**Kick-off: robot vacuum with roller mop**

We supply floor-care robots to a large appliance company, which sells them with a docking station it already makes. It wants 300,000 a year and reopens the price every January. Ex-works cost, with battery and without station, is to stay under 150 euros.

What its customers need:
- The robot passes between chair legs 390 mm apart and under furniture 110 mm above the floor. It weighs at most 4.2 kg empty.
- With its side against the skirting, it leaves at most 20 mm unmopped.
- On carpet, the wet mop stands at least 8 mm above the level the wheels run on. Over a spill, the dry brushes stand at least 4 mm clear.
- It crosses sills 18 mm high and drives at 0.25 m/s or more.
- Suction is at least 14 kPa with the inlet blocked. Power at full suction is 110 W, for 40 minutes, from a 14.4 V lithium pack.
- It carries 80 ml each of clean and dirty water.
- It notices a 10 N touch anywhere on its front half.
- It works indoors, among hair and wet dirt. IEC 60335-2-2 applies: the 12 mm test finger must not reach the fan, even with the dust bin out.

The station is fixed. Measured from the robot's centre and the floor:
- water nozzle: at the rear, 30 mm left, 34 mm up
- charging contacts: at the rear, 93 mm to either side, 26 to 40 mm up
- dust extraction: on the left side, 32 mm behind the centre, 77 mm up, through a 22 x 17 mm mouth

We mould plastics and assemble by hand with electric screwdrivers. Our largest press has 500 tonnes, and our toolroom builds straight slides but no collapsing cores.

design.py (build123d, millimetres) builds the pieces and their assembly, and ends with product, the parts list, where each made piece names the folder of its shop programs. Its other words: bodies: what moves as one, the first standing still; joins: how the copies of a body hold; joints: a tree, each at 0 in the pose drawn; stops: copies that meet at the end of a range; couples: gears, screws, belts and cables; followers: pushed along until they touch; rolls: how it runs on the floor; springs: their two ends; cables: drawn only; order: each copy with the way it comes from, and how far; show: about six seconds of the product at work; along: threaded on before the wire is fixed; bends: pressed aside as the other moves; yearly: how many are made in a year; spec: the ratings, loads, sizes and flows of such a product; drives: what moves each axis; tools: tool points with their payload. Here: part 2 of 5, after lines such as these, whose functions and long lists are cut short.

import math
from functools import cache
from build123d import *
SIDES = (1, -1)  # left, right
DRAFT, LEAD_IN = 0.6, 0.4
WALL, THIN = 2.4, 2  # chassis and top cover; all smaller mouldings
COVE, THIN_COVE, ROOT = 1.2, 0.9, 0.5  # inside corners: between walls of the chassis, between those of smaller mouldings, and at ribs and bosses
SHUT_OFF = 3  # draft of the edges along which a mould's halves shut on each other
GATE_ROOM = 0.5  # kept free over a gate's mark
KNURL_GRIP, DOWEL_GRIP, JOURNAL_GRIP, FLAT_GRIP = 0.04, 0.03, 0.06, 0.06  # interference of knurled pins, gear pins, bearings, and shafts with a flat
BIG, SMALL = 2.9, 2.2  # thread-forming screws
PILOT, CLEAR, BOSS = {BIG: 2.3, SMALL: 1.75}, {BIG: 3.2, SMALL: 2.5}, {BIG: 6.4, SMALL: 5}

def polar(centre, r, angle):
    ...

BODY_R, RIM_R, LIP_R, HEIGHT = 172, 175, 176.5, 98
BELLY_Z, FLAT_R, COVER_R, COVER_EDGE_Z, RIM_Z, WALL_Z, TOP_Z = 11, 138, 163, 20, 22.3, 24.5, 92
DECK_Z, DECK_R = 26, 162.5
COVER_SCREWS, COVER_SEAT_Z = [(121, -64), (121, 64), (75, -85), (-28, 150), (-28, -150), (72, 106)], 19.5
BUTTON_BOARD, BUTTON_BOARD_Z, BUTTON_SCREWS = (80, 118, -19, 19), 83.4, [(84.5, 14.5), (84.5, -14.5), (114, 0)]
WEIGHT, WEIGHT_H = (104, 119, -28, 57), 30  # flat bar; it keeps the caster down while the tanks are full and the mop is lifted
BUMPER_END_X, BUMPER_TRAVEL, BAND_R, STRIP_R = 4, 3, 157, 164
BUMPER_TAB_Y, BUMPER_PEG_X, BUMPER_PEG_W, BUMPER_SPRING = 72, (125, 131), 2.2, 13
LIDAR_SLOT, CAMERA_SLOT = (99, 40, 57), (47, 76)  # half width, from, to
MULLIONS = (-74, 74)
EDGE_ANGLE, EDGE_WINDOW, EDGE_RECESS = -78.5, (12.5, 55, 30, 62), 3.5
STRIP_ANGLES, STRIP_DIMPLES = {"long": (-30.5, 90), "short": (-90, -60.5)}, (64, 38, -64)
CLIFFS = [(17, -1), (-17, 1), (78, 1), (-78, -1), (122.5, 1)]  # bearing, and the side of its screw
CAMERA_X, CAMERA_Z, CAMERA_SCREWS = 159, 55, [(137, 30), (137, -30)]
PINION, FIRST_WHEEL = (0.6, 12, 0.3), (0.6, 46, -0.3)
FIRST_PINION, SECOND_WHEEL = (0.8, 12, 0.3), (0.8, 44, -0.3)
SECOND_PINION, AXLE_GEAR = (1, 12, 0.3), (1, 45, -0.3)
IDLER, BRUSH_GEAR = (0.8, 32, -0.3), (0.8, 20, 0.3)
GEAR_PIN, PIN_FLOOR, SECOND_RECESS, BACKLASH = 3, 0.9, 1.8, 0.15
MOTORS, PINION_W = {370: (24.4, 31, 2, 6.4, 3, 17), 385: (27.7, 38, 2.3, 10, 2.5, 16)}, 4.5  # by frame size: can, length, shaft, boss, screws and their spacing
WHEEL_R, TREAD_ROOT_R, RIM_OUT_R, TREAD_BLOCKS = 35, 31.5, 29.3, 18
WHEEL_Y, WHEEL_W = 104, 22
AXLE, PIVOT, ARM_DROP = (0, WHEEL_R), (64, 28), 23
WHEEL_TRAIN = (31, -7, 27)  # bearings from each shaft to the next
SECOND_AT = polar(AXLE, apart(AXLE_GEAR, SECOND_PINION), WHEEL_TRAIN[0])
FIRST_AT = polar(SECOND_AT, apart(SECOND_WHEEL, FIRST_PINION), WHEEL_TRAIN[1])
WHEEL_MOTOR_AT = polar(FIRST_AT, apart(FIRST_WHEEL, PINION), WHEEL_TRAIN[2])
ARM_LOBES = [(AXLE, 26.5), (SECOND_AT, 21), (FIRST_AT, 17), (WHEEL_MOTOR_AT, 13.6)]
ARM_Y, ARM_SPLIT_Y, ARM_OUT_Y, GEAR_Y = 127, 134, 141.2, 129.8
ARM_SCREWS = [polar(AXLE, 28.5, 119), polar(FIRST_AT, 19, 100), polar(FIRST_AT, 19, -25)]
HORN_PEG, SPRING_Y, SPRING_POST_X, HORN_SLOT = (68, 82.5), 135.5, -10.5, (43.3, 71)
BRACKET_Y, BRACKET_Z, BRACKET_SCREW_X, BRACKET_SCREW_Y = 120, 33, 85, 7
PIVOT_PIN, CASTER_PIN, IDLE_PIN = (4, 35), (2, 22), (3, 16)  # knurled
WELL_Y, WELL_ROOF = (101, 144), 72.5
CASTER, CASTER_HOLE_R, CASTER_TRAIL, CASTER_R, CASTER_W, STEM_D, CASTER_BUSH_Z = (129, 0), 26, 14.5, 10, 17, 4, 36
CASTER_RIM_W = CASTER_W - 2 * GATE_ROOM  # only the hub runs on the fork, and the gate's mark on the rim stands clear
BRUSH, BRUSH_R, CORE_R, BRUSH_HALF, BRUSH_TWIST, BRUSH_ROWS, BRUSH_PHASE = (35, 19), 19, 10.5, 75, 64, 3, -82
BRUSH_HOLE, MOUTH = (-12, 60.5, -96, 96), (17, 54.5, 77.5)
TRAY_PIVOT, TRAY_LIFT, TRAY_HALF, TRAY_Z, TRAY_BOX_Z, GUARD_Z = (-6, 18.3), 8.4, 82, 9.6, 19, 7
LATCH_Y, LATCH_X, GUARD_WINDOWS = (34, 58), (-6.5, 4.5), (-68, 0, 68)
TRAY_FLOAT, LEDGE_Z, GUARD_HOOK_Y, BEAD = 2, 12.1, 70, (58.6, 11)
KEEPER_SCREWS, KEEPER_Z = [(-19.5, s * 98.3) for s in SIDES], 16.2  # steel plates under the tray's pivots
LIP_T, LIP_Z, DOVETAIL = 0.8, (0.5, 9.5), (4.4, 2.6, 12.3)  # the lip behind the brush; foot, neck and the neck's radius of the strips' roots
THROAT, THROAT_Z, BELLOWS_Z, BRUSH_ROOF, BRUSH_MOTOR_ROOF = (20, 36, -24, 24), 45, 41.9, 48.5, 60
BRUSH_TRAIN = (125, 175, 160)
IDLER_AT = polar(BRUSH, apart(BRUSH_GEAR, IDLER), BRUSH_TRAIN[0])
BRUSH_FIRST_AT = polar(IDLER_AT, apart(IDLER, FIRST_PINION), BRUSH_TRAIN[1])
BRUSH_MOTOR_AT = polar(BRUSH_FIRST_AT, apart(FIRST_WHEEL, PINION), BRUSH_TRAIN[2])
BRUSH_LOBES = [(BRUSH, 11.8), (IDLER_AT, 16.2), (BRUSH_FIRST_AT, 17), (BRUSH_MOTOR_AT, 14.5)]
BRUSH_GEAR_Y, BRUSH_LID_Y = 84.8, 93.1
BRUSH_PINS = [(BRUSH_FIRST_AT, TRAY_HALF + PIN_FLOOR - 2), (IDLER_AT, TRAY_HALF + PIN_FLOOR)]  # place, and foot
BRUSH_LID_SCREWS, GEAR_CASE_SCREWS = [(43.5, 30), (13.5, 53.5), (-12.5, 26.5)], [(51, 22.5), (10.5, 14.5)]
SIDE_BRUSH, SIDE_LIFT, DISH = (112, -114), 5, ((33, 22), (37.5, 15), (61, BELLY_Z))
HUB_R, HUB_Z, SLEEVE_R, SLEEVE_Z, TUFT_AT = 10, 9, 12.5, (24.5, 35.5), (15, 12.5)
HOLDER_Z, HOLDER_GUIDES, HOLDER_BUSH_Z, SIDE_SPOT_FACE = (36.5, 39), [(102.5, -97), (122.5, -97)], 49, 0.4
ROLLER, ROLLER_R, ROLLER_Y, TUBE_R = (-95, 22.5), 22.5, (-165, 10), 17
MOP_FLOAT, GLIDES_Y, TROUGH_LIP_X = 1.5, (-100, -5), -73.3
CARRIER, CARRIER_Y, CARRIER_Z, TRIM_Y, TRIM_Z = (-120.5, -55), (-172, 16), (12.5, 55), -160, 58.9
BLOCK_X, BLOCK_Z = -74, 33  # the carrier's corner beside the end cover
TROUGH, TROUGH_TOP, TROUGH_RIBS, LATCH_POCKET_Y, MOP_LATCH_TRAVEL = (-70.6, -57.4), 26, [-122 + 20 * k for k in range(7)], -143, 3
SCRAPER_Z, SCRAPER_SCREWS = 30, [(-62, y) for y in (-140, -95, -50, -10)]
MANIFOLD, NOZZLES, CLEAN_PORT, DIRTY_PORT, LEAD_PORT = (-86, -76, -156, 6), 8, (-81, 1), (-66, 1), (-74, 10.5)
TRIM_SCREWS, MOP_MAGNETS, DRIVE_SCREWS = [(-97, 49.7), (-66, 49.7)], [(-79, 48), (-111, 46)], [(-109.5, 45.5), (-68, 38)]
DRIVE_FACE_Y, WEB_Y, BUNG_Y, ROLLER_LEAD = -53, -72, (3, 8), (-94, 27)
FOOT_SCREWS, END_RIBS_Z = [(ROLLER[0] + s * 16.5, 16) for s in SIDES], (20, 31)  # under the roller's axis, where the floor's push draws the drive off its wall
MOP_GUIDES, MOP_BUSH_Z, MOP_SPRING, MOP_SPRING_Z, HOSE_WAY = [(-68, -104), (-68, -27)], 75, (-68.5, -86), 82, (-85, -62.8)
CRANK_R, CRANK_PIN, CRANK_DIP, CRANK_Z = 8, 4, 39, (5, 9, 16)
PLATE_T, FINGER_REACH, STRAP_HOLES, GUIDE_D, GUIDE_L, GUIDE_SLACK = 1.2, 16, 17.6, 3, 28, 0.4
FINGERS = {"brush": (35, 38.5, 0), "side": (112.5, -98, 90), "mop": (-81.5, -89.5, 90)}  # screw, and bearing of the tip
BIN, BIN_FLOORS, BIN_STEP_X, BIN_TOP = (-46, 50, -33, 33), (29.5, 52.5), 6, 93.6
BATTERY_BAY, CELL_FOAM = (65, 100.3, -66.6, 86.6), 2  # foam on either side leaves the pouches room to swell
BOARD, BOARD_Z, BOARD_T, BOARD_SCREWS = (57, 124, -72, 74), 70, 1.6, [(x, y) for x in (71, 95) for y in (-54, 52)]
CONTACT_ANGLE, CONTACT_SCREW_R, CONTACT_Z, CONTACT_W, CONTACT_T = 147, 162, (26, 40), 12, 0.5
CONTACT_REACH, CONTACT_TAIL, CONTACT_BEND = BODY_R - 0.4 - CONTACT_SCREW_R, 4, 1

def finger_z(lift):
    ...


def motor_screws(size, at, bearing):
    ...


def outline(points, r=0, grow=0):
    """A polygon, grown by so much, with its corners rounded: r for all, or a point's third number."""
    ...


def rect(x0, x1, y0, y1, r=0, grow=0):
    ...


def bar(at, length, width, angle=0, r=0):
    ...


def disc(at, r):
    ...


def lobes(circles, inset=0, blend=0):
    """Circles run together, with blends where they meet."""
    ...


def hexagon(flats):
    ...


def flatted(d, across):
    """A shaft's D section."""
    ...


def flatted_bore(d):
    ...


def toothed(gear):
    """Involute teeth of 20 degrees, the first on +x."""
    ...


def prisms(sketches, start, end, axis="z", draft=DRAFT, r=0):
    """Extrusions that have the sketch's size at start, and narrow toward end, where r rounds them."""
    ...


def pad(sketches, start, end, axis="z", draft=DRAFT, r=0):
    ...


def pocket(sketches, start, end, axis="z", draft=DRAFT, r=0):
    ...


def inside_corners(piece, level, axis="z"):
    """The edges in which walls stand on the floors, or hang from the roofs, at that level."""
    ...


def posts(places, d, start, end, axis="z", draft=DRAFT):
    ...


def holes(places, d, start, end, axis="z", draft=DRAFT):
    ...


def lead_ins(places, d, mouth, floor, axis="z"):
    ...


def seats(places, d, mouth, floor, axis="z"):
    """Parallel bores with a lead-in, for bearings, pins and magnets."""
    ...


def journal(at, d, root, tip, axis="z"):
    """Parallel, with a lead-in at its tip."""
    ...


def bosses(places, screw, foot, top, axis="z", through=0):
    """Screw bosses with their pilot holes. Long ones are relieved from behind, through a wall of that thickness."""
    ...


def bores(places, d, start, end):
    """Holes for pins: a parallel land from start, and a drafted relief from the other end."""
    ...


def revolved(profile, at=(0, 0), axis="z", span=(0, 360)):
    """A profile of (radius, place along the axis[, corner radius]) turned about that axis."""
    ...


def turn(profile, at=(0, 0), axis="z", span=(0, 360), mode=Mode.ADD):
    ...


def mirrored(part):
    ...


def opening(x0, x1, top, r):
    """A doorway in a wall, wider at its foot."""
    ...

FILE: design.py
def front_windows():
    """Lidar slot and camera window, as one side core draws them forward."""
    (half, z0, z1), (camera_half, z2) = LIDAR_SLOT, CAMERA_SLOT
    right, left = MULLIONS
    middle = [(right + 1, z0), (left - 1, z0), (left - 1, z1), (camera_half, z1), (camera_half, z2), (-camera_half, z2), (-camera_half, z1), (right + 1, z1)]
    return prisms([outline(middle, 1), rect(-half, right - 1, z0, z1, 1), rect(left + 1, half, z0, z1, 1)], 135, 185, "x", -DRAFT)


def edge_window():
    return prisms(rect(*EDGE_WINDOW, 1.5), -158, -185, "y", -DRAFT)


def side_brush_notch(grow):
    profile = outline([(-40, 12), (40, 12), (18.5, 41, 4 + grow), (-18.5, 41, 4 + grow)], grow=grow)
    return prisms(profile, 150, 190, "x", 0)[0].rotate(Axis.Z, math.degrees(math.atan2(*SIDE_BRUSH[::-1])))


def bumper_ends(shift=0):
    """All that lies behind the bumper's two ends."""
    x = BUMPER_END_X + shift
    return prisms(outline([(-190, -1), (x - 1.3, -1), (x + 2, TOP_Z - 4), (x + 5, TOP_Z + 1), (-190, TOP_Z + 1)]), -190, 190, "y", 0)[0]


def bumper_inside(z):
    return BODY_R - 2.2 + (TOP_Z - 3 - z) * math.tan(math.radians(DRAFT))


@cache
def make_bumper():
    with BuildPart() as bumper:
        turn([(LIP_R, RIM_Z), (LIP_R - 0.1, RIM_Z + 2), (BODY_R + 0.65, 29.5, 6), (BODY_R, TOP_Z + 0.2, 2.5), (BAND_R, TOP_Z + 0.2), (BAND_R + 0.1, TOP_Z - 2),
              (bumper_inside(TOP_Z - 2), TOP_Z - 2, 0.8), (bumper_inside(WALL_Z + 0.1), WALL_Z + 0.1), (LIP_R - 3, WALL_Z + 0.1), (LIP_R - 2.9, RIM_Z)], span=(-90, 90))
        add(revolved([(BODY_R - 0.5, RIM_Z + 2.6), (LIP_R - 1.4, RIM_Z + 2.6), (LIP_R - 1.9, 50), (BODY_R - 0.5, 50)], span=(-70, -20)) & side_brush_notch(3))  # the lip runs round the notch
        add(side_brush_notch(0), mode=Mode.SUBTRACT)
        add(bumper_ends(), mode=Mode.SUBTRACT)
        add(front_windows() + edge_window(), mode=Mode.SUBTRACT)
    return bumper.part


def bumper_strip(which):
    span = STRIP_ANGLES[which]
    with BuildPart() as strip:
        turn([(STRIP_R, RIM_Z), (LIP_R - 3.05, RIM_Z), (LIP_R - 3.1, WALL_Z + 0.1), (STRIP_R + 0.05, WALL_Z + 0.1)], span=span)
        pocket(rect(-9, BUMPER_END_X, -190, 190), 0, DECK_Z, draft=0)
        pocket([bar(polar((0, 0), STRIP_R - 2, a), 12, 32, a, 2) for a, _ in CLIFFS if span[0] < a < span[1]], RIM_Z - 0.1, DECK_Z)
        holes([polar((0, 0), BODY_R - 2, a) for a in STRIP_DIMPLES if span[0] < a < span[1]], 3, RIM_Z - 0.1, RIM_Z + 0.5)
        if which == "long":  # guide tabs; each holds its spring, already pressed, between two shoulders, and the bottom cover's peg comes up behind it
            shoulder, neck = BUMPER_PEG_X[1] - 0.2, BUMPER_PEG_W / 2 + 0.2
            half = [(BUMPER_PEG_X[0] - 0.1, neck), (shoulder, neck), (shoulder, 2), (BUMPER_PEG_X[1] + BUMPER_SPRING, 2)]
            pad([rect(BUMPER_PEG_X[0] - 2.2, 149, s * BUMPER_TAB_Y - 4, s * BUMPER_TAB_Y + 4, 1) for s in SIDES], RIM_Z, DECK_Z - 0.25)
            pocket([outline([(x, s * BUMPER_TAB_Y + way * y) for way in SIDES for x, y in half[::way]]) for s in SIDES], RIM_Z - 0.1, DECK_Z)
    return strip.part


@cache
def make_long_strip():
    return bumper_strip("long")


@cache
def make_short_strip():
    return bumper_strip("short")


def behind_bumper(depth, foot=WALL_Z):
    """All that lies so far inside the bumper's wall, or further."""
    return revolved([(0, foot), (bumper_inside(foot) - depth, foot), (bumper_inside(TOP_Z) - depth, TOP_Z), (0, TOP_Z)])


def edge_plug(grow, draft=DRAFT):
    """The edge window, grown by so much, and narrower toward the inside."""
    return prisms(rect(*EDGE_WINDOW, 1.5 + max(grow, 0), grow), -BODY_R, -150, "y", draft)[0]


@cache
def make_edge_pane():
    """A sunken window with a raised frame; its rim is bonded behind the bumper's opening."""
    with BuildPart() as pane:
        add(edge_plug(1.9) & behind_bumper(0.08))
        recess = (edge_plug(0) - behind_bumper(EDGE_RECESS)).solid()
        add(recess.fillet(ROOT, recess.faces().sort_by(Axis.Y)[-1].edges()), mode=Mode.SUBTRACT)
        add((edge_plug(-3) - edge_plug(-4.2, 0)) & behind_bumper(EDGE_RECESS - 0.8))
        add(behind_bumper(EDGE_RECESS + 1.5), mode=Mode.SUBTRACT)
    return pane.part


@cache
def make_camera_pane():
    with BuildPart() as pane:
        pad(rect(-36, 36, CAMERA_Z, CAMERA_Z + 20, 2), CAMERA_X, CAMERA_X + 1.5, "x")
    return pane.part


@cache
def make_contact():
    """Charging contact, about its screw."""
    reach, drop, t = CONTACT_REACH, CONTACT_Z[1] - CONTACT_Z[0], CONTACT_T
    with BuildPart() as contact:
        pad(outline([(-CONTACT_TAIL, 0), (reach - t, 0, CONTACT_BEND), (reach - t, -drop), (reach, -drop), (reach, t, CONTACT_BEND + t), (-CONTACT_TAIL, t)]),
            -CONTACT_W / 2, CONTACT_W / 2, "y", 0)
        holes([(0, 0)], CLEAR[BIG], -1, 2, draft=0)
    return contact.part


@cache
def make_battery_pad():
    with BuildPart() as foam:
        pad(rect(-14, 14, -55, 55, 3), 0, 5, draft=0)
    return foam.part


@cache
def make_cell_pad():
    with BuildPart() as foam:
        pad(rect(-7, 7, -65, 65, 3), 0, CELL_FOAM, draft=0)
    return foam.part


@cache
def make_counterweight():
    with BuildPart() as weight:
        pad(rect(*WEIGHT), 0, WEIGHT_H, draft=0)
    return weight.part


@cache
def make_main_board():
    with BuildPart() as board:
        pad(rect(*BOARD, 3), 0, BOARD_T, draft=0)
        holes(BOARD_SCREWS, CLEAR[BIG], 0, BOARD_T, draft=0)
    return board.part


@cache
def make_button_board():
    with BuildPart() as board:
        pad(rect(*BUTTON_BOARD, 2), 0, BOARD_T, draft=0)
        holes(BUTTON_SCREWS, CLEAR[SMALL], 0, BOARD_T, draft=0)
    return board.part


# ---- Wheel modules; the left arm is drawn, the right one is its mirror image

PIVOT_WEB, PIVOT_WEB_Y = [(PIVOT[0] - 4, PIVOT[1]), (PIVOT[0] + 4, PIVOT[1]), (PIVOT[0] + 3, 44), (PIVOT[0] - 9, 38)], ARM_Y + 3.5

HORN, HORN_Y = [(60, 66), (HORN_SLOT[1], 62), (HORN_SLOT[1], 86, 2.5), (64.5, 86, 2.5)], ARM_Y + 4  # spring, stops and switch


@cache
def make_left_arm_case():
    floor = ARM_Y + THIN
    with BuildPart() as case:
        pad(lobes(ARM_LOBES, 0, 4), ARM_SPLIT_Y, ARM_Y, "y")
        posts(ARM_SCREWS, 5.6, ARM_SPLIT_Y, ARM_Y, "y")
        pad(outline(PIVOT_WEB), PIVOT_WEB_Y, ARM_Y, "y")
        posts([PIVOT], 9, ARM_Y, ARM_SPLIT_Y, "y")
        posts([PIVOT], 9, ARM_Y, BRACKET_Y - 14, "y")
        pad(outline(HORN), HORN_Y, ARM_Y, "y")
        posts([HORN_PEG], 4, ARM_Y + 3, SPRING_Y + 3, "y")
        pocket(lobes(ARM_LOBES, 1.8, 4), ARM_SPLIT_Y, floor, "y", r=THIN_COVE)
        holes(motor_screws(370, WHEEL_MOTOR_AT, WHEEL_TRAIN[2]), 5.9, ARM_SPLIT_Y, floor, "y")  # flat seats for the screws' heads
        turn([(24.4, ARM_Y), (24.45, ARM_Y - 3.5), (25.75, ARM_Y - 3.5), (25.8, ARM_Y)], AXLE, "y")  # hair labyrinth inside the wheel's rim
        posts([AXLE], 20.4, ARM_Y, 118, "y")
        roots = inside_corners(case, ARM_Y, "y").filter_by(lambda e: e.is_closed).sort_by(SortBy.RADIUS)
        fillet(roots[:-1], THIN_COVE)
        fillet(inside_corners(case, ARM_Y, "y").sort_by(SortBy.LENGTH)[-1], ROOT)
        holes([AXLE], 16.95, floor, 124, "y")
        seats([AXLE], 16 - JOURNAL_GRIP, 124, 119, "y")  # bearing 688
        holes([AXLE], 13.6, 119, 117, "y")
        posts([SECOND_AT], 5.6, floor, GEAR_Y + SECOND_RECESS - 0.2, "y")
        posts([FIRST_AT], 6.4, floor, GEAR_Y + 0.8, "y")
        for at, mouth in ((SECOND_AT, GEAR_Y + SECOND_RECESS - 0.2), (FIRST_AT, GEAR_Y + 0.8)):  # each pin lies between two blind seats
            seats([at], GEAR_PIN - DOWEL_GRIP, mouth, ARM_Y + PIN_FLOOR, "y")
        holes([WHEEL_MOTOR_AT], 6.6, floor, ARM_Y - 1, "y", 0)
        holes(motor_screws(370, WHEEL_MOTOR_AT, WHEEL_TRAIN[2]), 3.2, floor, ARM_Y - 1, "y", 0)
        holes(ARM_SCREWS, PILOT[SMALL] + 0.08, ARM_SPLIT_Y, ARM_Y - 1, "y")
        holes([PIVOT], 4.42, ARM_SPLIT_Y, BRACKET_Y, "y")
        holes([PIVOT], 4.42, BRACKET_Y - 14, BRACKET_Y, "y")
    return case.part


@cache
def make_right_arm_case():
    return mirrored(make_left_arm_case())


@cache
def make_left_arm_cover():
    inside = ARM_OUT_Y - THIN
    with BuildPart() as cover:
        pad(lobes(ARM_LOBES, 0, 4), ARM_SPLIT_Y, ARM_OUT_Y, "y")
        fillet(cover.faces().sort_by(Axis.Y)[-1].edges(), 1.5)
        posts(ARM_SCREWS, 5.6, ARM_SPLIT_Y, ARM_SPLIT_Y + 3, "y")
        pocket(lobes(ARM_LOBES, 1.8, 4), ARM_SPLIT_Y, inside, "y", r=THIN_COVE)
        posts([AXLE], 15, ARM_OUT_Y - 1, ARM_OUT_Y + 1.3, "y", 20)
        posts([SECOND_AT, FIRST_AT], 7.8, ARM_OUT_Y - 1, ARM_OUT_Y + 1.7, "y", 20)
        posts([AXLE], 14.6, inside + 1, 135.5, "y")
        seats([AXLE], 11.05, 135.5, 140.5, "y")  # bearing 685: pressed on the axle, and a slip fit here
        holes([AXLE], 8.6, 140, 141, "y", 0)
        posts([SECOND_AT, FIRST_AT], 6.4, inside + 1, inside - 0.4, "y")
        seats([SECOND_AT, FIRST_AT], GEAR_PIN + 0.06, inside - 0.4, ARM_OUT_Y + 0.8, "y")
        holes(ARM_SCREWS, CLEAR[SMALL], ARM_SPLIT_Y + 3, ARM_SPLIT_Y - 1, "y", 0)
        holes(ARM_SCREWS, 4.6, ARM_OUT_Y + 1, ARM_SPLIT_Y + 3, "y")
    return cover.part


@cache
def make_right_arm_cover():
    return mirrored(make_left_arm_cover())


@cache
def make_arm_bracket():
    """Carries an arm's pivot pin; drawn about the middle between its ears."""
    with BuildPart() as bracket:
        pad(outline([(70.5, -17.4), (80, -17.4), (89.5, -9), (89.5, 9), (80, 17.4), (70.5, 17.4)], 1), BRACKET_Z, BRACKET_Z - WALL)
        pad([rect(PIVOT[0] - 4.5, 73, s * 14.25, s * 17.4) for s in SIDES], BRACKET_Z, PIVOT[1] - 4.5)
        posts([(72, s * 14) for s in SIDES], 5.8, COVER_SEAT_Z + THIN, BRACKET_Z, draft=-DRAFT)
        holes([(72, s * 14) for s in SIDES], PILOT[BIG] + 0.1, COVER_SEAT_Z, BRACKET_Z + 1)
        holes([(BRACKET_SCREW_X, s * BRACKET_SCREW_Y) for s in SIDES], CLEAR[BIG], 0, BRACKET_Z + 1, draft=0)
        holes([PIVOT], PIVOT_PIN[0] - KNURL_GRIP, -20, 20, "y", 0)
    return bracket.part


def pinion_for(size):
    with BuildPart() as pinion:
        pad(toothed(PINION), 0, PINION_W, draft=0)
        holes([(0, 0)], MOTORS[size][2], 0, PINION_W, draft=0)
    return pinion.part


@cache
def make_pinion():
    return pinion_for(370)


@cache
def make_brush_pinion():
    return pinion_for(385)


@cache
def make_first_gear():
    with BuildPart() as gear:
        pad(toothed(FIRST_WHEEL), 0, 3.5, draft=0)
        pad(toothed(FIRST_PINION), 3.5, 7.8, draft=0)
        turn([(6.2, 3.6), (6.5, 2), (10.6, 2), (11, 3.6)], mode=Mode.SUBTRACT)
        holes([(0, 0)], GEAR_PIN + 0.1, 0, 8, draft=0)
    return gear.part


@cache
def make_second_gear():
    with BuildPart() as gear:
        pad(toothed(SECOND_PINION), 0, 5, draft=0)
        pad(toothed(SECOND_WHEEL), 5, 8.8, draft=0)
        turn([(4, 8.9), (4.4, 7), (13.8, 7), (14.2, 8.9)], mode=Mode.SUBTRACT)
        holes([(0, 0)], 6.1, 0, SECOND_RECESS)
        holes([(0, 0)], GEAR_PIN + 0.1, 0, 9, draft=0)
    return gear.part


@cache
def make_axle_gear():
    """Last gear and axle in one, with journals for a 688 and a 685 and a hexagon for the wheel."""
    with BuildPart() as gear:
        pad(toothed(AXLE_GEAR), 0, 4.5, draft=0)
        turn([(4.6, 4.6), (5, 2.2), (18, 2.2), (18.4, 4.6)], mode=Mode.SUBTRACT)
        posts([(0, 0)], 10, 0.1, -5.8)
        journal((0, 0), 8 + JOURNAL_GRIP, -5, -10.8)
        pad(hexagon(6), -10.8, -19.8)
        posts([(0, 0)], 6.8, 4, 5.7)
        journal((0, 0), 5 + JOURNAL_GRIP, 5, 10.5)
        holes([(0, 0)], 2.5, 10.5, -10.5)
        holes([(0, 0)], PILOT[BIG] + 0.1, -19.8, -10)
    return gear.part


@cache
def make_wheel():
    with BuildPart() as wheel:
        turn([(0, 0), (RIM_OUT_R - 0.15, 0), (RIM_OUT_R, WHEEL_W / 2), (RIM_OUT_R - 0.15, WHEEL_W + 0.5), (RIM_OUT_R - 2.1, WHEEL_W + 0.5), (RIM_OUT_R - 2.4, THIN, 1), (0, THIN)])
        pad([bar(polar((0, 0), 16, a), 22.5, 1.4, a) for a in range(30, 360, 60)], 1, 11)
        posts([(0, 0)], 10.4, 15, 1, draft=-DRAFT)
        pocket(hexagon(6.05), 15, 6, draft=0.5)
        lead_ins([(0, 0)], 6.5, 15, 6)
        holes([(0, 0)], 6.4, 0, 3.8)
        holes([(0, 0)], CLEAR[BIG], 3, 7, draft=0)
    return wheel.part


def tread(phase):
    step = 360 / TREAD_BLOCKS
    with BuildSketch() as sketch:
        with BuildLine():
            for a in (phase + k * step for k in range(TREAD_BLOCKS)):
                at = lambda r, part: polar((0, 0), r, a + part * step)
                ThreePointArc(at(WHEEL_R, -0.2), at(WHEEL_R, 0), at(WHEEL_R, 0.2))
                ThreePointArc(at(WHEEL_R, 0.2), at(TREAD_ROOT_R + 0.3, 0.5), at(WHEEL_R, 0.8))
        make_face()
    return sketch.sketch


@cache
def make_tyre():
    """Two staggered rows of blocks, each with a cushion hole in the sidewall."""
    step, middle = 360 / TREAD_BLOCKS, WHEEL_W / 2
    with BuildPart() as tyre:
        for phase, side in ((0, 0), (step / 2, WHEEL_W)):
            pad(tread(phase), middle, side)
            holes([polar((0, 0), TREAD_ROOT_R, phase + k * step) for k in range(TREAD_BLOCKS)], 1.7, side, side + math.copysign(3, middle - side), draft=0)
        turn([(0, 0), (RIM_OUT_R - 0.15, 0), (RIM_OUT_R, middle), (RIM_OUT_R - 0.15, WHEEL_W + 0.5), (0, WHEEL_W + 0.5)], mode=Mode.SUBTRACT)
    return tyre.part


# ---- Caster

FORK_RIM, FORK_SOLE = 20.5, 4  # the dome slides up a sill, and hands its edge to the roller well under the axle


def caster_bowl(inset):
    with BuildPart() as bowl:
        with BuildSketch(Plane.XZ):
            with BuildLine():
                ThreePointArc((0, FORK_SOLE + inset), (14 - inset / 2, FORK_SOLE + 4 + 0.9 * inset), (CASTER_HOLE_R - 1.2 - 1.2 * inset, FORK_RIM))
                Polyline((CASTER_HOLE_R - 1.2 - 1.2 * inset, FORK_RIM), (CASTER_HOLE_R - 1.22 - 1.15 * inset, FORK_RIM + 1), (0, FORK_RIM + 1), (0, FORK_SOLE + inset))
            make_face()
        revolve(axis=Axis.Z)
    return bowl.part


@cache
def make_caster_fork():
    """About its stem."""
    axle = (-CASTER_TRAIL, CASTER_R)
    with BuildPart() as fork:
        add(caster_bowl(0))
        pad([outline([(-19, s * 8), (-9.5, s * 8), (-9.5, s * 12), (-19, s * 12)], 1) for s in SIDES], 19, 7, draft=2)
        add(caster_bowl(THIN), mode=Mode.SUBTRACT)
        posts([(0, 0)], 7.2, DECK_Z - 0.6, FORK_SOLE + 1.1, draft=-DRAFT)
        pocket(rect(-30, axle[0] + CASTER_R + 0.6, -CASTER_W / 2 - 0.6, CASTER_W / 2 + 0.6, 1), 0, FORK_RIM + 2)
        bores([(0, 0)], STEM_D - KNURL_GRIP, 11, DECK_Z)
        holes([(0, 0)], STEM_D - 1, 11, FORK_SOLE + THIN)
        lead_ins([(0, 0)], STEM_D + 0.2, DECK_Z - 0.6, 11)
        holes([axle], CASTER_PIN[0] - KNURL_GRIP, -13, 13, "y", 0)
    return fork.part


@cache
def make_caster_roller():
    half, rim = CASTER_W / 2, CASTER_RIM_W / 2
    with BuildPart() as roller:
        with BuildSketch(Plane.XZ):
            with BuildLine():
                ThreePointArc((CASTER_R - 1.8, -rim), (CASTER_R, 0), (CASTER_R - 1.8, rim))
                Polyline((CASTER_R - 1.8, rim), (6.4, rim), (6.3, 1), (3.1, 1), (3, half), (1.16, half), (1.07, 0), (1.16, -half), (3, -half), (3.1, -1), (6.3, -1), (6.4, -rim), (CASTER_R - 1.8, -rim))
            make_face()
        revolve(axis=Axis.Z)
    return roller.part


STEM_L, STEM_GROOVE, CLIP_D = 27.5, (25.15, 25.85), 3.2


@cache
def make_caster_stem():
    """Knurled in the fork; the groove takes a DIN 6799 3.2 clip."""
    r = STEM_D / 2
    with BuildPart() as stem:
        turn([(0, 0), (r - 0.3, 0), (r, 0.3), (r, STEM_GROOVE[0]), (CLIP_D / 2, STEM_GROOVE[0]), (CLIP_D / 2, STEM_GROOVE[1]), (r, STEM_GROOVE[1]), (r, STEM_L - 0.3), (r - 0.3, STEM_L), (0, STEM_L)])
    return stem.part


# ---- Lifts

@cache
def make_crank():
    web, face, tip = CRANK_Z
    with BuildPart() as crank:
        pad(lobes([((0, 0), 4), ((CRANK_R - 2.5, 0), 2.8), ((CRANK_R, 0), 2.6)]), face, face - 3)
        posts([(0, 0)], 7, face - 1, 1)
        posts([(CRANK_R, 0)], CRANK_PIN + 0.05, face - 1, tip)
        pocket(flatted_bore(3), 0, face, draft=0)
        lead_ins([(0, 0)], 3, 1, face)
    return crank.part


@cache
def make_finger():
    """Lies on a lift's crank pin."""
    with BuildPart() as finger:
        pad(rect(-4, FINGER_REACH, -3.5, 3.5, 1), 0, PLATE_T, draft=0)
        holes([(0, 0)], CLEAR[SMALL], 0, PLATE_T, draft=0)
    return finger.part


@cache
def make_rod_clamp():
    with BuildPart() as clamp:
        pad(rect(-4, 9.5, -3.5, 3.5, 1), 0, PLATE_T, draft=0)
        holes([(0, 0)], CLEAR[SMALL], 0, PLATE_T, draft=0)
    return clamp.part


@cache
def make_pivot_keeper():
    with BuildPart() as keeper:
        pad(rect(-4, TRAY_PIVOT[0] + 4 - KEEPER_SCREWS[0][0], -3.2, 3.2, 1), 0, PLATE_T, draft=0)
        holes([(0, 0)], CLEAR[SMALL], 0, PLATE_T, draft=0)
    return keeper.part


@cache
def make_motor_strap():
    with BuildPart() as strap:
        pad(bar((0, 0), STRAP_HOLES + 7, 7, r=1), 0, PLATE_T, draft=0)
        holes([(s * STRAP_HOLES / 2, 0) for s in SIDES], CLEAR[SMALL], 0, PLATE_T, draft=0)
    return strap.part


GUIDE_HEAD = (5.4, 1.3)


@cache
def make_guide_pin():
    """Its head ends a lift's stroke; its tip is knurled."""
    r, (head, high) = GUIDE_D / 2, GUIDE_HEAD
    with BuildPart() as pin:
        turn([(0, -GUIDE_L), (r - 0.3, -GUIDE_L), (r, 0.3 - GUIDE_L), (r, 0), (head / 2, 0), (head / 2, high, 0.4), (0, high)])
    return pin.part


def pin_profile(d, length):
    return [(0, 0), (0.4 * d, 0), (d / 2, 0.1 * d), (d / 2, length - 0.1 * d), (0.4 * d, length), (0, length)]


def make_pivot_pin():
    return make_pin(*PIVOT_PIN)


def make_caster_pin():
    return make_pin(*CASTER_PIN)


def make_idle_pin():
    return make_pin(*IDLE_PIN)


# ---- Main brush

def hood(r, half, foot):
    """The brush's tunnel: round above, with walls that spread toward the floor."""
    x, z = BRUSH
    with BuildSketch() as sketch:
        with BuildLine():
            a, b = polar(BRUSH, r, 1), polar(BRUSH, r, 179)
            spread = (a[1] - foot) * math.tan(math.radians(1))
            ThreePointArc(a, (x, z + r), b)
            Polyline(b, (b[0] - spread, foot), (a[0] + spread, foot), a)
        make_face()
    return prisms(sketch.sketch, -half, half, "y", 0)


def beyond_latch(s, start, end):
    """From and to, measured outward from a latch's root."""
    return s * (LATCH_Y[0] + start), s * (LATCH_Y[0] + end)


def latch_windows():
    return prisms([rect(*LATCH_X, *beyond_latch(s, -2.4, 8.2)) for s in SIDES], TRAY_BOX_Z + 1, LEDGE_Z, draft=SHUT_OFF)


def idle_cap_seat():
    x, z = BRUSH
    return prisms(opening(x - 6.4, x + 6.4, z + 5.7, 5.6), -TRAY_HALF - 2, -BRUSH_HALF, "y", 0)[0]


@cache
def make_brush_tray():
    x, z = BRUSH
    finger = [FINGERS["brush"][:2]]
    wing = BRUSH_HOLE[3] - 1
    with BuildPart() as tunnel:
        add(hood(BRUSH_R + 1.5, TRAY_HALF, TRAY_Z - 1))
        add(prisms(rect(0, 70, THIN - TRAY_HALF, TRAY_HALF - THIN), TRAY_Z - 2, 50), mode=Mode.INTERSECT)
        ends = tunnel.faces().sort_by(Axis.Y)
        fillet([e for end in (ends[0], ends[-1]) for e in end.edges().sort_by(Axis.Z)[1:]], THIN_COVE)
    with BuildPart() as tray:
        add(hood(BRUSH_R + 3.5, TRAY_HALF + 1, TRAY_Z))
        pocket(rect(0, 70, -99, -TRAY_HALF - 0.3), 0, 50, draft=-DRAFT)
        pocket(rect(0, 70, TRAY_HALF, 99), 50, 0, draft=0)  # the gear case's face
        pad(outline([(-10, -wing), (4, -wing), (4, 1 - TRAY_HALF), (14, 1 - TRAY_HALF), (14, TRAY_HALF - 1), (4, TRAY_HALF - 1), (4, wing), (-10, wing)], 1), TRAY_Z, TRAY_BOX_Z)
        pad(rect(2, 57, -wing, 1.8 - TRAY_HALF, 1), BELLY_Z, TRAY_BOX_Z - 0.2)  # ribbed wing beside the right wheel
        corner = x - BRUSH_R - 3.5
        pad(outline([(corner - 1.5, TRAY_BOX_Z - 1), (corner - 1.5, TRAY_BOX_Z), (corner, TRAY_BOX_Z, THIN_COVE), (corner + 0.1, TRAY_BOX_Z + 1.2), (corner + 1, TRAY_BOX_Z - 1)]),
            2 - TRAY_HALF, TRAY_HALF - 2, "y", 0)  # cove between the box and the tunnel
        pocket([rect(a, a + 14.5, THIN - wing, -TRAY_HALF - 0.5, 1.5) for a in (8, 24, 40)], BELLY_Z - 1, TRAY_BOX_Z - 2.2, r=THIN_COVE)
        pocket([rect(-8, 12.3, 3 - TRAY_HALF, TRAY_HALF - 3, 1.5), *[rect(-8, 2, s * (TRAY_HALF - 1), s * (wing - THIN), 1.5) for s in SIDES]], TRAY_Z - 1, TRAY_BOX_Z - THIN, r=THIN_COVE)
        for s in SIDES:
            pad(bar((TRAY_PIVOT[0], s * (wing - 1.1)), 6, 1.9), TRAY_BOX_Z - 1, TRAY_PIVOT[1] + 2.8)
            posts([TRAY_PIVOT], 4.1, s * (wing - 1), s * (WELL_Y[0] - 0.5), "y")
        pad(rect(*THROAT, 3.6, 1.6), THROAT_Z, z + 5, draft=-DRAFT)
        bosses(finger, SMALL, z + BRUSH_R + 2.5, finger_z("brush"))
        pad([rect(a - 3, a + 3, TRAY_HALF - 7, TRAY_HALF) for a, _ in GEAR_CASE_SCREWS[1:]], TRAY_BOX_Z - 1, 11.8)
        add(tunnel.part, mode=Mode.SUBTRACT)
        pad([rect(a - 2.5, a + 2.5, BRUSH_HALF + 2.4, TRAY_HALF - 0.5) for a, _ in GEAR_CASE_SCREWS[:1]], z + 16, z + 1)
        pocket(rect(*THROAT, 2), z, THROAT_Z + 1)
        pad([rect(-8.5, 12.8, *beyond_latch(s, 5.8, 7.5)) for s in SIDES], TRAY_BOX_Z - 1.5, TRAY_Z)  # ledges of the guard's latches
        add(latch_windows(), mode=Mode.SUBTRACT)
        pad([rect(BEAD[0] - 1.6, BEAD[0], s * GUARD_HOOK_Y - 5, s * GUARD_HOOK_Y + 5) for s in SIDES], TRAY_Z, BEAD[1])  # beads of its front hooks
        add(idle_cap_seat(), mode=Mode.SUBTRACT)
        holes([BRUSH], 9, TRAY_HALF + 1, BRUSH_HALF, "y", 0)
        holes(GEAR_CASE_SCREWS, PILOT[SMALL], TRAY_HALF + 1, TRAY_HALF - 5.5, "y", 0)
    return tray.part


@cache
def make_brush_guard():
    x0, x1, half = MOUTH
    with BuildPart() as guard:
        pad(outline([(-9, TRAY_Z), (-9, TRAY_Z - 1), (-8, GUARD_Z), (x1 + 1, GUARD_Z), (BRUSH_HOLE[1] - 1, TRAY_Z - 0.6), (BRUSH_HOLE[1] - 1, TRAY_Z)]), -TRAY_HALF, TRAY_HALF, "y", 0)
        for s in SIDES:  # skids
            pad(outline([(x0 - 1, GUARD_Z + 1), (x0 - 1, GUARD_Z - 2), (x1 - 8, GUARD_Z - 2, 30), (x1 + 3, GUARD_Z + 1)]), s * (TRAY_HALF - 2.2), s * (TRAY_HALF - 0.4), "y", 0)
        pad(rect(x0 - 1.4, x0, -half, half), GUARD_Z + 0.5, GUARD_Z - 2)  # backs the lip
        holes([(x1 - 3, s * half) for s in SIDES], 2.5, GUARD_Z - 0.1, GUARD_Z + 0.4)
        add(prisms(rect(-20, 70, -TRAY_HALF, TRAY_HALF), TRAY_Z, 0, draft=1), mode=Mode.INTERSECT)
        pocket([outline([(x0, -half), (x1, -half, 12), (x1, half, 12), (x0, half)]), *[rect(*LATCH_X, s * LATCH_Y[0], s * LATCH_Y[1]) for s in SIDES],
                *[bar((sum(LATCH_X) / 2, y), 6, 10) for y in GUARD_WINDOWS]], GUARD_Z - 0.1, TRAY_Z + 1)
        loop = [(-1.5, GUARD_Z + 0.3), (0, GUARD_Z + 0.3), (0.5, 20, 1.2), (3.4, 20, 1.2), (4, GUARD_Z - 1.5), (5.45, GUARD_Z - 1.5), (5.55, LEDGE_Z + 0.1), (6.55, LEDGE_Z + 0.1),
                (6.5, LEDGE_Z + 0.6), (5.2, LEDGE_Z + 3), (4.9, 21.5, 2.6), (-1, 21.5, 2.6)]
        plan, (bead_x, bead_z) = rect(LATCH_X[0] + 2, LATCH_X[1] - 2, -TRAY_HALF, TRAY_HALF), BEAD
        hook = [(bead_x + 0.15, TRAY_Z - 0.8), (bead_x + 1.3, TRAY_Z - 0.6), (bead_x + 1.25, bead_z + 1.6), (bead_x - 0.65, bead_z + 1.6), (bead_x - 0.65, bead_z + 0.2), (bead_x + 0.18, bead_z + 0.2)]
        for s in SIDES:
            # A hairpin latch: pinched toward the middle, its barb leaves the ledge
            hairpin = prisms(outline([(s * (LATCH_Y[0] + a), *rest) for a, *rest in loop]), *LATCH_X, "x", 0)[0]
            add([hairpin & prisms(plan, TRAY_Z, end, draft=draft)[0] for end, draft in ((0, DRAFT), (30, SHUT_OFF))])
            # A front hook, about which the guard swings in
            y = s * GUARD_HOOK_Y
            pad(outline([(x1, GUARD_Z + 0.6), (bead_x + 1.3, TRAY_Z - 1.2), (bead_x + 1.3, TRAY_Z), (x1, TRAY_Z)]), y - 5, y + 5, "y", 0)
            pocket(rect(bead_x - 0.7, bead_x + 0.15, y - 3.1, y + 3.1), GUARD_Z, TRAY_Z, draft=0)
            pad(outline(hook), y - 3, y + 3, "y", 0)
        pad([bar((sum(LATCH_X) / 2 - 5.3, y), 2, 10) for y in GUARD_WINDOWS], TRAY_Z - 0.5, TRAY_Z + 3)  # locating tabs
        pad([bar((x0 - 1.1, y), 2, 1.2) for y in range(-66, 67, 6)], TRAY_Z - 0.5, TRAY_Z + 2.5)  # comb that strips hair
        pad(bar((BRUSH[0], -TRAY_HALF + 1.2), 8, 1.8), TRAY_Z - 0.5, BRUSH[1] - 5.7)  # holds the idle cap
    return guard.part


@cache
def make_suction_lip():
    """Closes the mouth behind the brush, so that the air comes in from the front, over the floor."""
    with BuildPart() as lip:
        pad(rect(0.3 - MOUTH[2], MOUTH[2] - 0.3, *LIP_Z, 1), 0, LIP_T, draft=0)
    return lip.part


def gear_case_ears():
    return [outline([polar(at, 3.2, a - 90), polar(at, 3.2, a + 90), polar(polar(at, 9, a), 3.2, a + 90), polar(polar(at, 9, a), 3.2, a - 90)]) + disc(at, 3.3)
            for at, a in zip(GEAR_CASE_SCREWS, (190, 100))]


@cache
def make_brush_gear_case():
    floor = TRAY_HALF + THIN
    with BuildPart() as case:
        pad(lobes(BRUSH_LOBES, 0, 3), BRUSH_LID_Y, TRAY_HALF, "y")
        posts(BRUSH_LID_SCREWS, 5.6, BRUSH_LID_Y, TRAY_HALF, "y")
        pad(gear_case_ears(), floor, TRAY_HALF, "y", 0)
        pocket(lobes(BRUSH_LOBES, 1.7, 3), BRUSH_LID_Y, floor, "y", r=THIN_COVE)
        posts([BRUSH], 20.4, floor - 1, 88, "y")
        posts([IDLER_AT], 5.8, floor - 1, BRUSH_GEAR_Y + 3.7, "y")
        posts([BRUSH_FIRST_AT], 6.4, floor - 1, BRUSH_GEAR_Y - 0.2, "y")
        seats([BRUSH], 16 - JOURNAL_GRIP, 88, 83, "y")  # bearing 688
        holes([BRUSH], 13.6, floor, TRAY_HALF - 1, "y", 0)
        posts([BRUSH_FIRST_AT], 6, TRAY_HALF, BRUSH_PINS[0][1] - PIN_FLOOR, "y")
        for (at, foot), mouth in zip(BRUSH_PINS, (BRUSH_GEAR_Y - 0.2, BRUSH_GEAR_Y + 3.7)):
            seats([at], GEAR_PIN - DOWEL_GRIP, mouth, foot, "y")
        holes([BRUSH_MOTOR_AT], MOTORS[385][3] + 0.2, floor, TRAY_HALF - 1, "y", 0)
        holes(motor_screws(385, BRUSH_MOTOR_AT, BRUSH_TRAIN[2]), 2.7, floor, TRAY_HALF - 1, "y", 0)
        holes(GEAR_CASE_SCREWS, CLEAR[SMALL], floor, TRAY_HALF - 1, "y", 0)
        holes(BRUSH_LID_SCREWS, PILOT[SMALL] + 0.12, BRUSH_LID_Y, TRAY_HALF - 0.1, "y")
    return case.part


@cache
def make_brush_gear_lid():
    with BuildPart() as lid:
        pad(lobes(BRUSH_LOBES, 0, 3), BRUSH_LID_Y, BRUSH_LID_Y + 1.8, "y")
        posts(BRUSH_LID_SCREWS, 5.6, BRUSH_LID_Y, BRUSH_LID_Y + 1.8, "y")
        posts([IDLER_AT, BRUSH_FIRST_AT], 6.4, BRUSH_LID_Y + 1, BRUSH_LID_Y + 2.8, "y")
        posts([IDLER_AT, BRUSH_FIRST_AT, BRUSH], 6.4, BRUSH_LID_Y + 1, BRUSH_LID_Y - 0.3, "y")
        seats([IDLER_AT, BRUSH_FIRST_AT], GEAR_PIN + 0.06, BRUSH_LID_Y - 0.3, BRUSH_LID_Y + 1.9, "y")
        holes(BRUSH_LID_SCREWS, CLEAR[SMALL], BRUSH_LID_Y - 1, BRUSH_LID_Y + 3, "y", 0)
    return lid.part


@cache
def make_idler():
    with BuildPart() as gear:
        pad(toothed(IDLER), 0, 3.8, draft=0)
        turn([(3.6, 3.9), (4, 2), (9, 2), (9.4, 3.9)], mode=Mode.SUBTRACT)
        holes([(0, 0)], GEAR_PIN + 0.1, 0, 4, draft=0)
    return gear.part


def spline(grow):
    """Four square teeth; they pass through the 688's bore."""
    return (disc((0, 0), 2.7 + grow) + [bar((0, 0), 12, 2.2 + 2 * grow, a) for a in (45, 135)]) & disc((0, 0), 3.9 + grow)


@cache
def make_brush_gear():
    """With the journal for a 688, and the spline that turns the brush."""
    with BuildPart() as gear:
        pad(toothed(BRUSH_GEAR), 0, 3.8, draft=0)
        posts([(0, 0)], 10, 0.1, -0.8)
        journal((0, 0), 8 + JOURNAL_GRIP, 0, -6.3)
        pad(spline(0), -5.8, -18.5)
        holes([(0, 0)], 2.8, -18.6, 3.9)
    return gear.part


@cache
def make_brush_core():
    with BuildPart() as core:
        turn([(CORE_R, -BRUSH_HALF), (CORE_R, BRUSH_HALF), (CORE_R - 1.8, BRUSH_HALF), (CORE_R - 2.55, 0), (CORE_R - 1.8, -BRUSH_HALF)])
    return core.part


@cache
def make_brush_plug():
    """Either end of the core: hair guard, spline socket, a hole for the idle pin, and lugs that space the rails."""
    with BuildPart() as plug:
        turn([(0, 2), (12.4, 2), (12.5, 0), (CORE_R - 1.8, 0), (CORE_R - 1.88, -8), (7.1, -8), (7, -0.5), (5.7, -0.5), (5.6, -6.4), (3.3, -6.8), (3.2, -10), (0, -10)])
        pocket(disc((0, 0), CORE_R + 0.1) - disc((0, 0), CORE_R - 1.2), 0, GATE_ROOM)  # over the gate on the core's end
        pad([bar(polar((0, 0), CORE_R + 1, a), 1.6, DOVETAIL[1] - 0.6, a) for a in range(30, 360, 180 // BRUSH_ROWS)], 0.5, -1.5)
        pocket(spline(0.2), 2, -5)
        pocket(spline(0.78), 2, -2, draft=9)  # flared, so that the brush tilts out
        seats([(0, 0)], IDLE_PIN[0] - KNURL_GRIP, -5, -10)
    return plug.part


@cache
def make_idle_cap():
    with BuildPart() as cap:
        turn([(2.6, 0), (7.5, 0), (7.5, 1.4), (5.65, 1.4), (5.6, 5), (0, 5), (0, 3.8), (2.6, 3.8)])
        seats([(0, 0)], 7 - JOURNAL_GRIP, 0, 3)  # bearing 683
    return cap.part


def vee(section, length=BRUSH_HALF - 0.2):
    """A section on the core's face, wound from the middle toward both ends."""
    half = Solid.extrude_linear_with_rotation(section.face(), (0, 0, 0), (0, 0, length), BRUSH_TWIST * length / BRUSH_HALF).rotate(Axis.Z, -BRUSH_TWIST / 2)
    return [half, half.mirror(Plane.XY)]


def on_core(points):
    return outline(points) - disc((0, 0), CORE_R + 0.07)


def strip_flank(play):
    """One side of the root of a blade or a row of bristles."""
    foot, neck, r = DOVETAIL
    return [(CORE_R - 1.2, foot / 2 + 0.4 - play), (r, neck / 2 - play)]


def both_sides(half):
    return on_core([*half, *[(x, -y) for x, y in half[::-1]]])


STRIP_HALF = BRUSH_HALF - 1.8


@cache
def make_bristle_rail():
    """Welded on the core; two neighbours make a dovetail groove."""
    between = 180 / BRUSH_ROWS / 2
    with BuildPart() as rail:
        add(vee(both_sides([*[polar(polar((0, 0), x, between), y, between - 90) for x, y in strip_flank(0)], (CORE_R + 3.2, 1.4)]), BRUSH_HALF - GATE_ROOM))
    return rail.part


@cache
def make_brush_strip():
    with BuildPart() as strip:
        add(vee(both_sides([*strip_flank(0.08), (DOVETAIL[2] + 1, 1), (BRUSH_R - 0.2, 0.6)]), STRIP_HALF))
    return strip.part


@cache
def make_bristle_row():
    """Tufts on a backing; they lean toward the middle."""
    with BuildPart() as row:
        add(vee(both_sides(strip_flank(0.08)), STRIP_HALF))
        for z in (s * (5.5 + 3.9 * k) for s in SIDES for k in range(18)):
            angle = BRUSH_TWIST * (abs(z) / BRUSH_HALF - 0.5)
            root, tip = Vector(*polar((0, 0), CORE_R + 0.9, angle), z), Vector(*polar((0, 0), BRUSH_R - 0.7, angle - 2), z - math.copysign(3, z))
            add(Solid.make_cone(1.1, 1.6, (tip - root).length, Plane(root, z_dir=tip - root)))
    return row.part


BELLOWS_TOP, BELLOWS_WALL = (THROAT[0] - 6.5, THROAT[1] + 3, THROAT[2] - 3, THROAT[3] + 3), 0.7


def bellows_skin(grow, past):
    rings = [(rect(*THROAT, 3.45 + grow, 1.45 + grow), BELLOWS_Z - past), (rect(*THROAT, 3.5 + grow, 1.5 + grow), BELLOWS_Z + 1.1),
             (rect(*BELLOWS_TOP, 3 + grow, grow), BRUSH_ROOF - 1), (rect(*BELLOWS_TOP, 3.1 + grow, grow + 0.1), BIN_FLOORS[1] + past)]
    return Solid.make_loft([ring.face().outer_wire().moved(Pos(0, 0, z)) for ring, z in rings], ruled=True)


@cache
def make_bellows():
    """Boot whose thin lip hugs the tray's throat, and leans with it as it slides; its flange is the bin's gasket."""
    with BuildPart() as boot:
        add(bellows_skin(BELLOWS_WALL, 0))
        pad(rect(*BELLOWS_TOP, 6, 4), BRUSH_ROOF + WALL, BIN_FLOORS[1] + 0.25, draft=0)
        add(bellows_skin(0, 0.5), mode=Mode.SUBTRACT)
    return boot.part


# ---- Side brush; hub, sleeve and bristles are drawn about their axis

@cache
def make_side_holder():
    low, top = HOLDER_Z
    bearing = math.degrees(math.atan2(*SIDE_BRUSH[::-1]))
    x, y = SIDE_BRUSH
    finger = [FINGERS["side"][:2]]
    with BuildPart() as holder:
        pad(outline([(x - 6, y - 1), (x + 1, y - 1), (x + 5, y + 1), (HOLDER_GUIDES[1][0] + 3, -99), (HOLDER_GUIDES[1][0] + 1, -94.5), (HOLDER_GUIDES[0][0] - 1, -94.5), (HOLDER_GUIDES[0][0] - 3, -99)], 1), low, top)
        pad(bar(SIDE_BRUSH, 14, 16, bearing, 2.4), low, top + 11)
        pocket(bar(SIDE_BRUSH, 11.2, 13.2, bearing, 0.8), top + 11, top, r=ROOT)  # the gearmotor's boss and screws locate it
        posts(HOLDER_GUIDES, 6.6, low, HOLDER_BUSH_Z)
        holes(HOLDER_GUIDES, GUIDE_D + 0.35, low, HOLDER_BUSH_Z, draft=0.5)
        posts(finger, BOSS[SMALL], low + 1, top - 6)
        fillet(inside_corners(holder, low), ROOT)
        holes(finger, PILOT[SMALL] + 0.08, top, top - 7)
        holes([SIDE_BRUSH], 4.3, low, top, draft=0)
        holes([polar(SIDE_BRUSH, 4.5, bearing + a) for a in (90, -90)], 1.8, low, top, draft=0)
        holes([polar(SIDE_BRUSH, 4.5, bearing + a) for a in (90, -90)], 3.5, low, low + SIDE_SPOT_FACE, draft=0)
    return holder.part


@cache
def make_side_sleeve():
    z0, z1 = SLEEVE_Z
    with BuildPart() as sleeve:
        turn([(0, z0), (SLEEVE_R - 0.15, z0, 1), (SLEEVE_R, z1), (SLEEVE_R - 1.7, z1), (SLEEVE_R - 1.85, z0 + 1.8), (0, z0 + 1.8)])
        posts([(0, 0)], 6.4, z0 + 1, z1 - 1)
        fillet(inside_corners(sleeve, z0 + 1.8), THIN_COVE)
        pad(hexagon(5.2), z0 + 1, 17)
        pocket(flatted_bore(3), z1, z1 - 6, draft=0)
        lead_ins([(0, 0)], 3, z1 - 1, z0)
        holes([(0, 0)], PILOT[SMALL] + 0.08, 17, z0 + 2.5)
    return sleeve.part


@cache
def make_side_hub():
    x, z = TUFT_AT
    with BuildPart() as hub:
        turn([(0, HUB_Z), (HUB_R - 1.6, HUB_Z + 0.3, 2.6), (HUB_R - 1.2, z), (HUB_R, z), (HUB_R - 0.15, SLEEVE_Z[0]), (HUB_R - 1.8, SLEEVE_Z[0]), (HUB_R - 2.6, z + 0.5, 1), (4.6, z - 0.5), (4.5, 22), (0, 22)])
        turn([(0, 7), (3.9, 7, 3.5), (3.9, -5), (0, -5)], TUFT_AT, "y")  # socket of the bristles
        pad(rect(HUB_R - 2, x - 2, -3, 3), z, z + 2, draft=5)
        pad(rect(HUB_R - 3, x - 2, -3, 3), z, z - 2, draft=5)
        holes([TUFT_AT], 5.2, -6, 4.5, "y")
        pocket(hexagon(5.25), 22, 17, draft=0.5)
        holes([(0, 0)], 4.6, HUB_Z - 1, 15)
        holes([(0, 0)], CLEAR[SMALL], 14, 18, draft=0)
    return hub.part


@cache
def make_side_bristles():
    """Two swept bundles from one root, as the floor bends them."""
    x, z = TUFT_AT
    with BuildPart() as bristles:
        posts([TUFT_AT], 5.17, -7, 4.4, "y")
        for bundle, (tip_x, tip_y) in enumerate(((8, -57), (20, -52))):
            for k in range(5):
                root = Vector(x + bundle * 2 - 1 + (k - 2) * 0.2, -6, z + (k % 2 - 0.5) * 1.4)
                tip = Vector(tip_x + (k - 2) * 2.3, tip_y - k % 2, 0.7 + k % 2 * 1.3)
                path = Edge.make_spline([root, tip], [Vector(0.15, -1, -0.2), Vector(-0.45 + bundle * 0.3, -1, -0.2)])
                add(Solid.sweep(Face(Wire.make_circle(0.62 + 0.02 * k, Plane(root, z_dir=path % 0))), path))
    return bristles.part


# ---- Mop

def coupling_outline(grow):
    return lobes([((0, 0), 4.8), *[(polar((0, 0), 6.4, a), 2.9) for a in (90, 210, 330)]], -grow, 2.2)


def carrier_outline(inset=0):
    (x0, x1), (y0, y1) = CARRIER, CARRIER_Y
    return outline([(x0, y0), (x1, y0), (x1, y1), (x0 + 6, y1), (x0, y1 - 5.5)], 1.5, -inset)

@cache
def make_mop_carrier():
    (x0, x1), (y0, y1), (z0, z1) = CARRIER, CARRIER_Y, CARRIER_Z
    roof, pin_tip = z1 - THIN, MOP_BUSH_Z + MOP_FLOAT - GUIDE_L
    with BuildPart() as carrier:
        pad(carrier_outline(), z0, z1)
        pocket(carrier_outline(THIN), z0, roof, r=THIN_COVE)
        posts(DRIVE_SCREWS, 6.4, y1 - 1, y1, "y")
        posts(FOOT_SCREWS, 5.4, y1 - 1, y1, "y")
        pad([rect(x0 + 8, x1 - 2.5, z - 0.75, z + 0.75) for z in END_RIBS_Z], y1 - 1, y1 + 1.8, "y")
        pocket(rect(x0 - 1, BLOCK_X - 0.3, y0 - 1, TRIM_Y), z0 - 0.1, z1 + 1, draft=-DRAFT)
        pocket(rect(x0, x1 + 1, y0 - 1, TRIM_Y + 0.22), BLOCK_Z, z1 + 1, draft=-DRAFT)
        pocket(rect(TROUGH[0] + 1.5, TROUGH[1] - 0.5, y0 + THIN - 0.25, y0 + 6), BLOCK_Z + 1, z0 + 2)
        pad(rect(TROUGH[0] + 2, TROUGH[1] - 1, y0 + 1, y0 + 4.5), z0, z0 + 2)  # ledge for the trough's latch
        pad([rect(x - 2.8, x + 2.8, TRIM_Y, TRIM_Y + 8) for x, _ in TRIM_SCREWS], roof + 1, TRIM_SCREWS[0][1] - 2.6, draft=0.6)
        holes(TRIM_SCREWS, PILOT[SMALL], TRIM_Y - 1, TRIM_Y + 6.5, "y", 0)
        bosses(SCRAPER_SCREWS, SMALL, roof + 1, SCRAPER_Z, through=1)
        posts(MOP_GUIDES, 6.6, roof + 1, pin_tip - 2)
        bores(MOP_GUIDES, GUIDE_D - KNURL_GRIP, z1, pin_tip - 2)
        lead_ins(MOP_GUIDES, GUIDE_D, z1, roof)
        bosses([FINGERS["mop"][:2]], SMALL, z1 - 0.5, finger_z("mop"))
        pad(rect(*MANIFOLD, 4.3, 1.3) - rect(*MANIFOLD, 3.15, 0.15), roof + 0.5, roof - 1, draft=0)  # locates the manifold
        posts([MOP_SPRING], 5.8, z1 - 1, z1 + 2.5)
        holes([MOP_SPRING], 3, z1 + 3, z1 - 0.5)
        posts([DIRTY_PORT], 6, z0 + 4, roof + 1, draft=-DRAFT)  # suction pipe
        holes([DIRTY_PORT], 3.8, z0 + 3, roof - 12)
        holes([DIRTY_PORT], 4.12, z1, roof - 12.1)
        holes([CLEAN_PORT], 4.08, z1, roof - 0.1, draft=0)
        holes([LEAD_PORT], 5, z1, roof - 0.1, draft=0)
        holes(DRIVE_SCREWS, CLEAR[SMALL], y1 + 1, y1 - 4, "y", 0)
        holes(FOOT_SCREWS, 2.2, y1 + 1, y1 - 4, "y", 0)
        pocket(rect(TROUGH[0] + 2.8, TROUGH[1] - 2.8, z0 + 2.3, z0 + 4.6), y1 + 1, y1 - 4, "y", 0)  # slot for the trough's tongue
    return carrier.part


def end_outline(grow=0):
    """The end cover's face."""
    x, z = ROLLER
    back, front, top, r = CARRIER[0] + 2.9, CARRIER[1] - 6, TRIM_Z - 4.6, x - CARRIER[0] - 4
    return outline([(back, z - r + 1.5, 20 + grow), (BLOCK_X - 0.6, z - r + 1.5, 20 + grow), (BLOCK_X - 0.6, BLOCK_Z + 0.3, 0), (front, BLOCK_Z + 0.3, 0), (front, top, 0), (back, top, max(4 + grow, 1))], grow=grow)


@cache
def make_mop_trim():
    (x0, x1), y0, (x, z) = CARRIER, CARRIER_Y[0], ROLLER
    with BuildPart() as trim:
        pad(outline([(x0, 18), (x0 + 5, 13.5), (x0 + 5, z + 8), (BLOCK_X - 0.6, z + 8), (BLOCK_X - 0.6, BLOCK_Z + 0.2), (x1 - 1.6, BLOCK_Z + 0.2), (x1 - 1.6, TRIM_Z, 7), (x0, TRIM_Z, 6)]), TRIM_Y, y0, "y")
        pocket(end_outline(0.3), y0 - 0.1, TRIM_Y - THIN, "y", r=THIN_COVE)
        posts(MOP_MAGNETS, 8.6, TRIM_Y - 1, TRIM_Y - 5, "y")
        seats(MOP_MAGNETS, 6.05, TRIM_Y - 5, TRIM_Y - THIN, "y")
        holes([ROLLER], 2 * ROLLER_R + 1.4, TRIM_Y + 1, y0 - 1, "y")
        holes(TRIM_SCREWS, CLEAR[SMALL], TRIM_Y + 1, TRIM_Y - 3, "y", 0)
    return trim.part


@cache
def make_end_cover():
    y0 = CARRIER_Y[0]
    with BuildPart() as cover:
        pad(end_outline(), y0 + 4, y0, "y", 3)
        pocket(end_outline(-1.8), y0 + 4, y0 + THIN, "y")
        pocket(end_outline(-6) - end_outline(-6.6), y0 - 0.1, y0 + 0.3, "y", 0)
        posts(MOP_MAGNETS, 8.4, y0 + 1, TRIM_Y - 5.1, "y")
        seats(MOP_MAGNETS, 6.05, TRIM_Y - 5.1, TRIM_Y - 8.1, "y")
        holes(MOP_MAGNETS, 4.6, TRIM_Y - 8, y0 + 1.6, "y", 1)
        posts([ROLLER], 6.8, y0 + 1, ROLLER_Y[0] + 1, "y")
        journal(ROLLER, 5 + JOURNAL_GRIP, y0 + 1, ROLLER_Y[0] + 5.9, "y")  # bearing 685, clamped by a screw and washer
        holes([ROLLER], PILOT[SMALL] + 0.1, ROLLER_Y[0] + 6, y0 + 1.6, "y")
    return cover.part


TUBE_BORE = TUBE_R - 1.6


@cache
def make_roller_tube():
    """About the roller's axis; z is the robot's y."""
    y0, y1 = ROLLER_Y
    with BuildPart() as tube:
        posts([(0, 0)], 2 * TUBE_R, y0, y1, draft=0)
        holes([(0, 0)], 2 * TUBE_BORE, y0, WEB_Y - THIN, draft=0.52)
        holes([(0, 0)], 2 * TUBE_BORE, y1, WEB_Y, draft=0.52)
        pad(coupling_outline(1.9), WEB_Y - 1, WEB_Y + 8)
        fillet(inside_corners(tube, WEB_Y) + inside_corners(tube, WEB_Y - THIN), THIN_COVE)
        pocket(coupling_outline(0.25), WEB_Y + 8, WEB_Y, r=ROOT)
    return tube.part


@cache
def make_roller_plug():
    with BuildPart() as plug:
        turn([(0, 5.6), (7.3, 5.6), (7.4, THIN, THIN_COVE), (TUBE_BORE - 1.9, THIN, THIN_COVE), (TUBE_BORE - 1.8, 8), (TUBE_BORE - 0.115, 8), (TUBE_BORE - 0.025, 0), (0, 0)])
        holes([(0, 0)], 11.02, 5.6, 1, draft=0.52)  # bearing 685; its shoulder draws the roller out with the end cover
        lead_ins([(0, 0)], 11, 5.6, 1)
        holes([(0, 0)], 8.7, 0, 2, draft=3)
    return plug.part


@cache
def make_roller_pile():
    with BuildPart() as pile:
        turn([(TUBE_R + 0.02, ROLLER_Y[0]), (ROLLER_R, ROLLER_Y[0], 2.5), (ROLLER_R, ROLLER_Y[1], 2.5), (TUBE_R + 0.02, ROLLER_Y[1])])
    return pile.part


@cache
def make_coupling():
    with BuildPart() as coupling:
        pad(coupling_outline(0), 7.5, 0)
        holes([polar((0, 0), 6.4, a) for a in (90, 210, 330)], 2.8, 7.5, 1.5)
        pocket(flatted(4.04, 3.54), 7.5, 0, draft=0)  # bonded: filled nylon would crack over a press fit
        lead_ins([(0, 0)], 4, 7.5, 0)
    return coupling.part
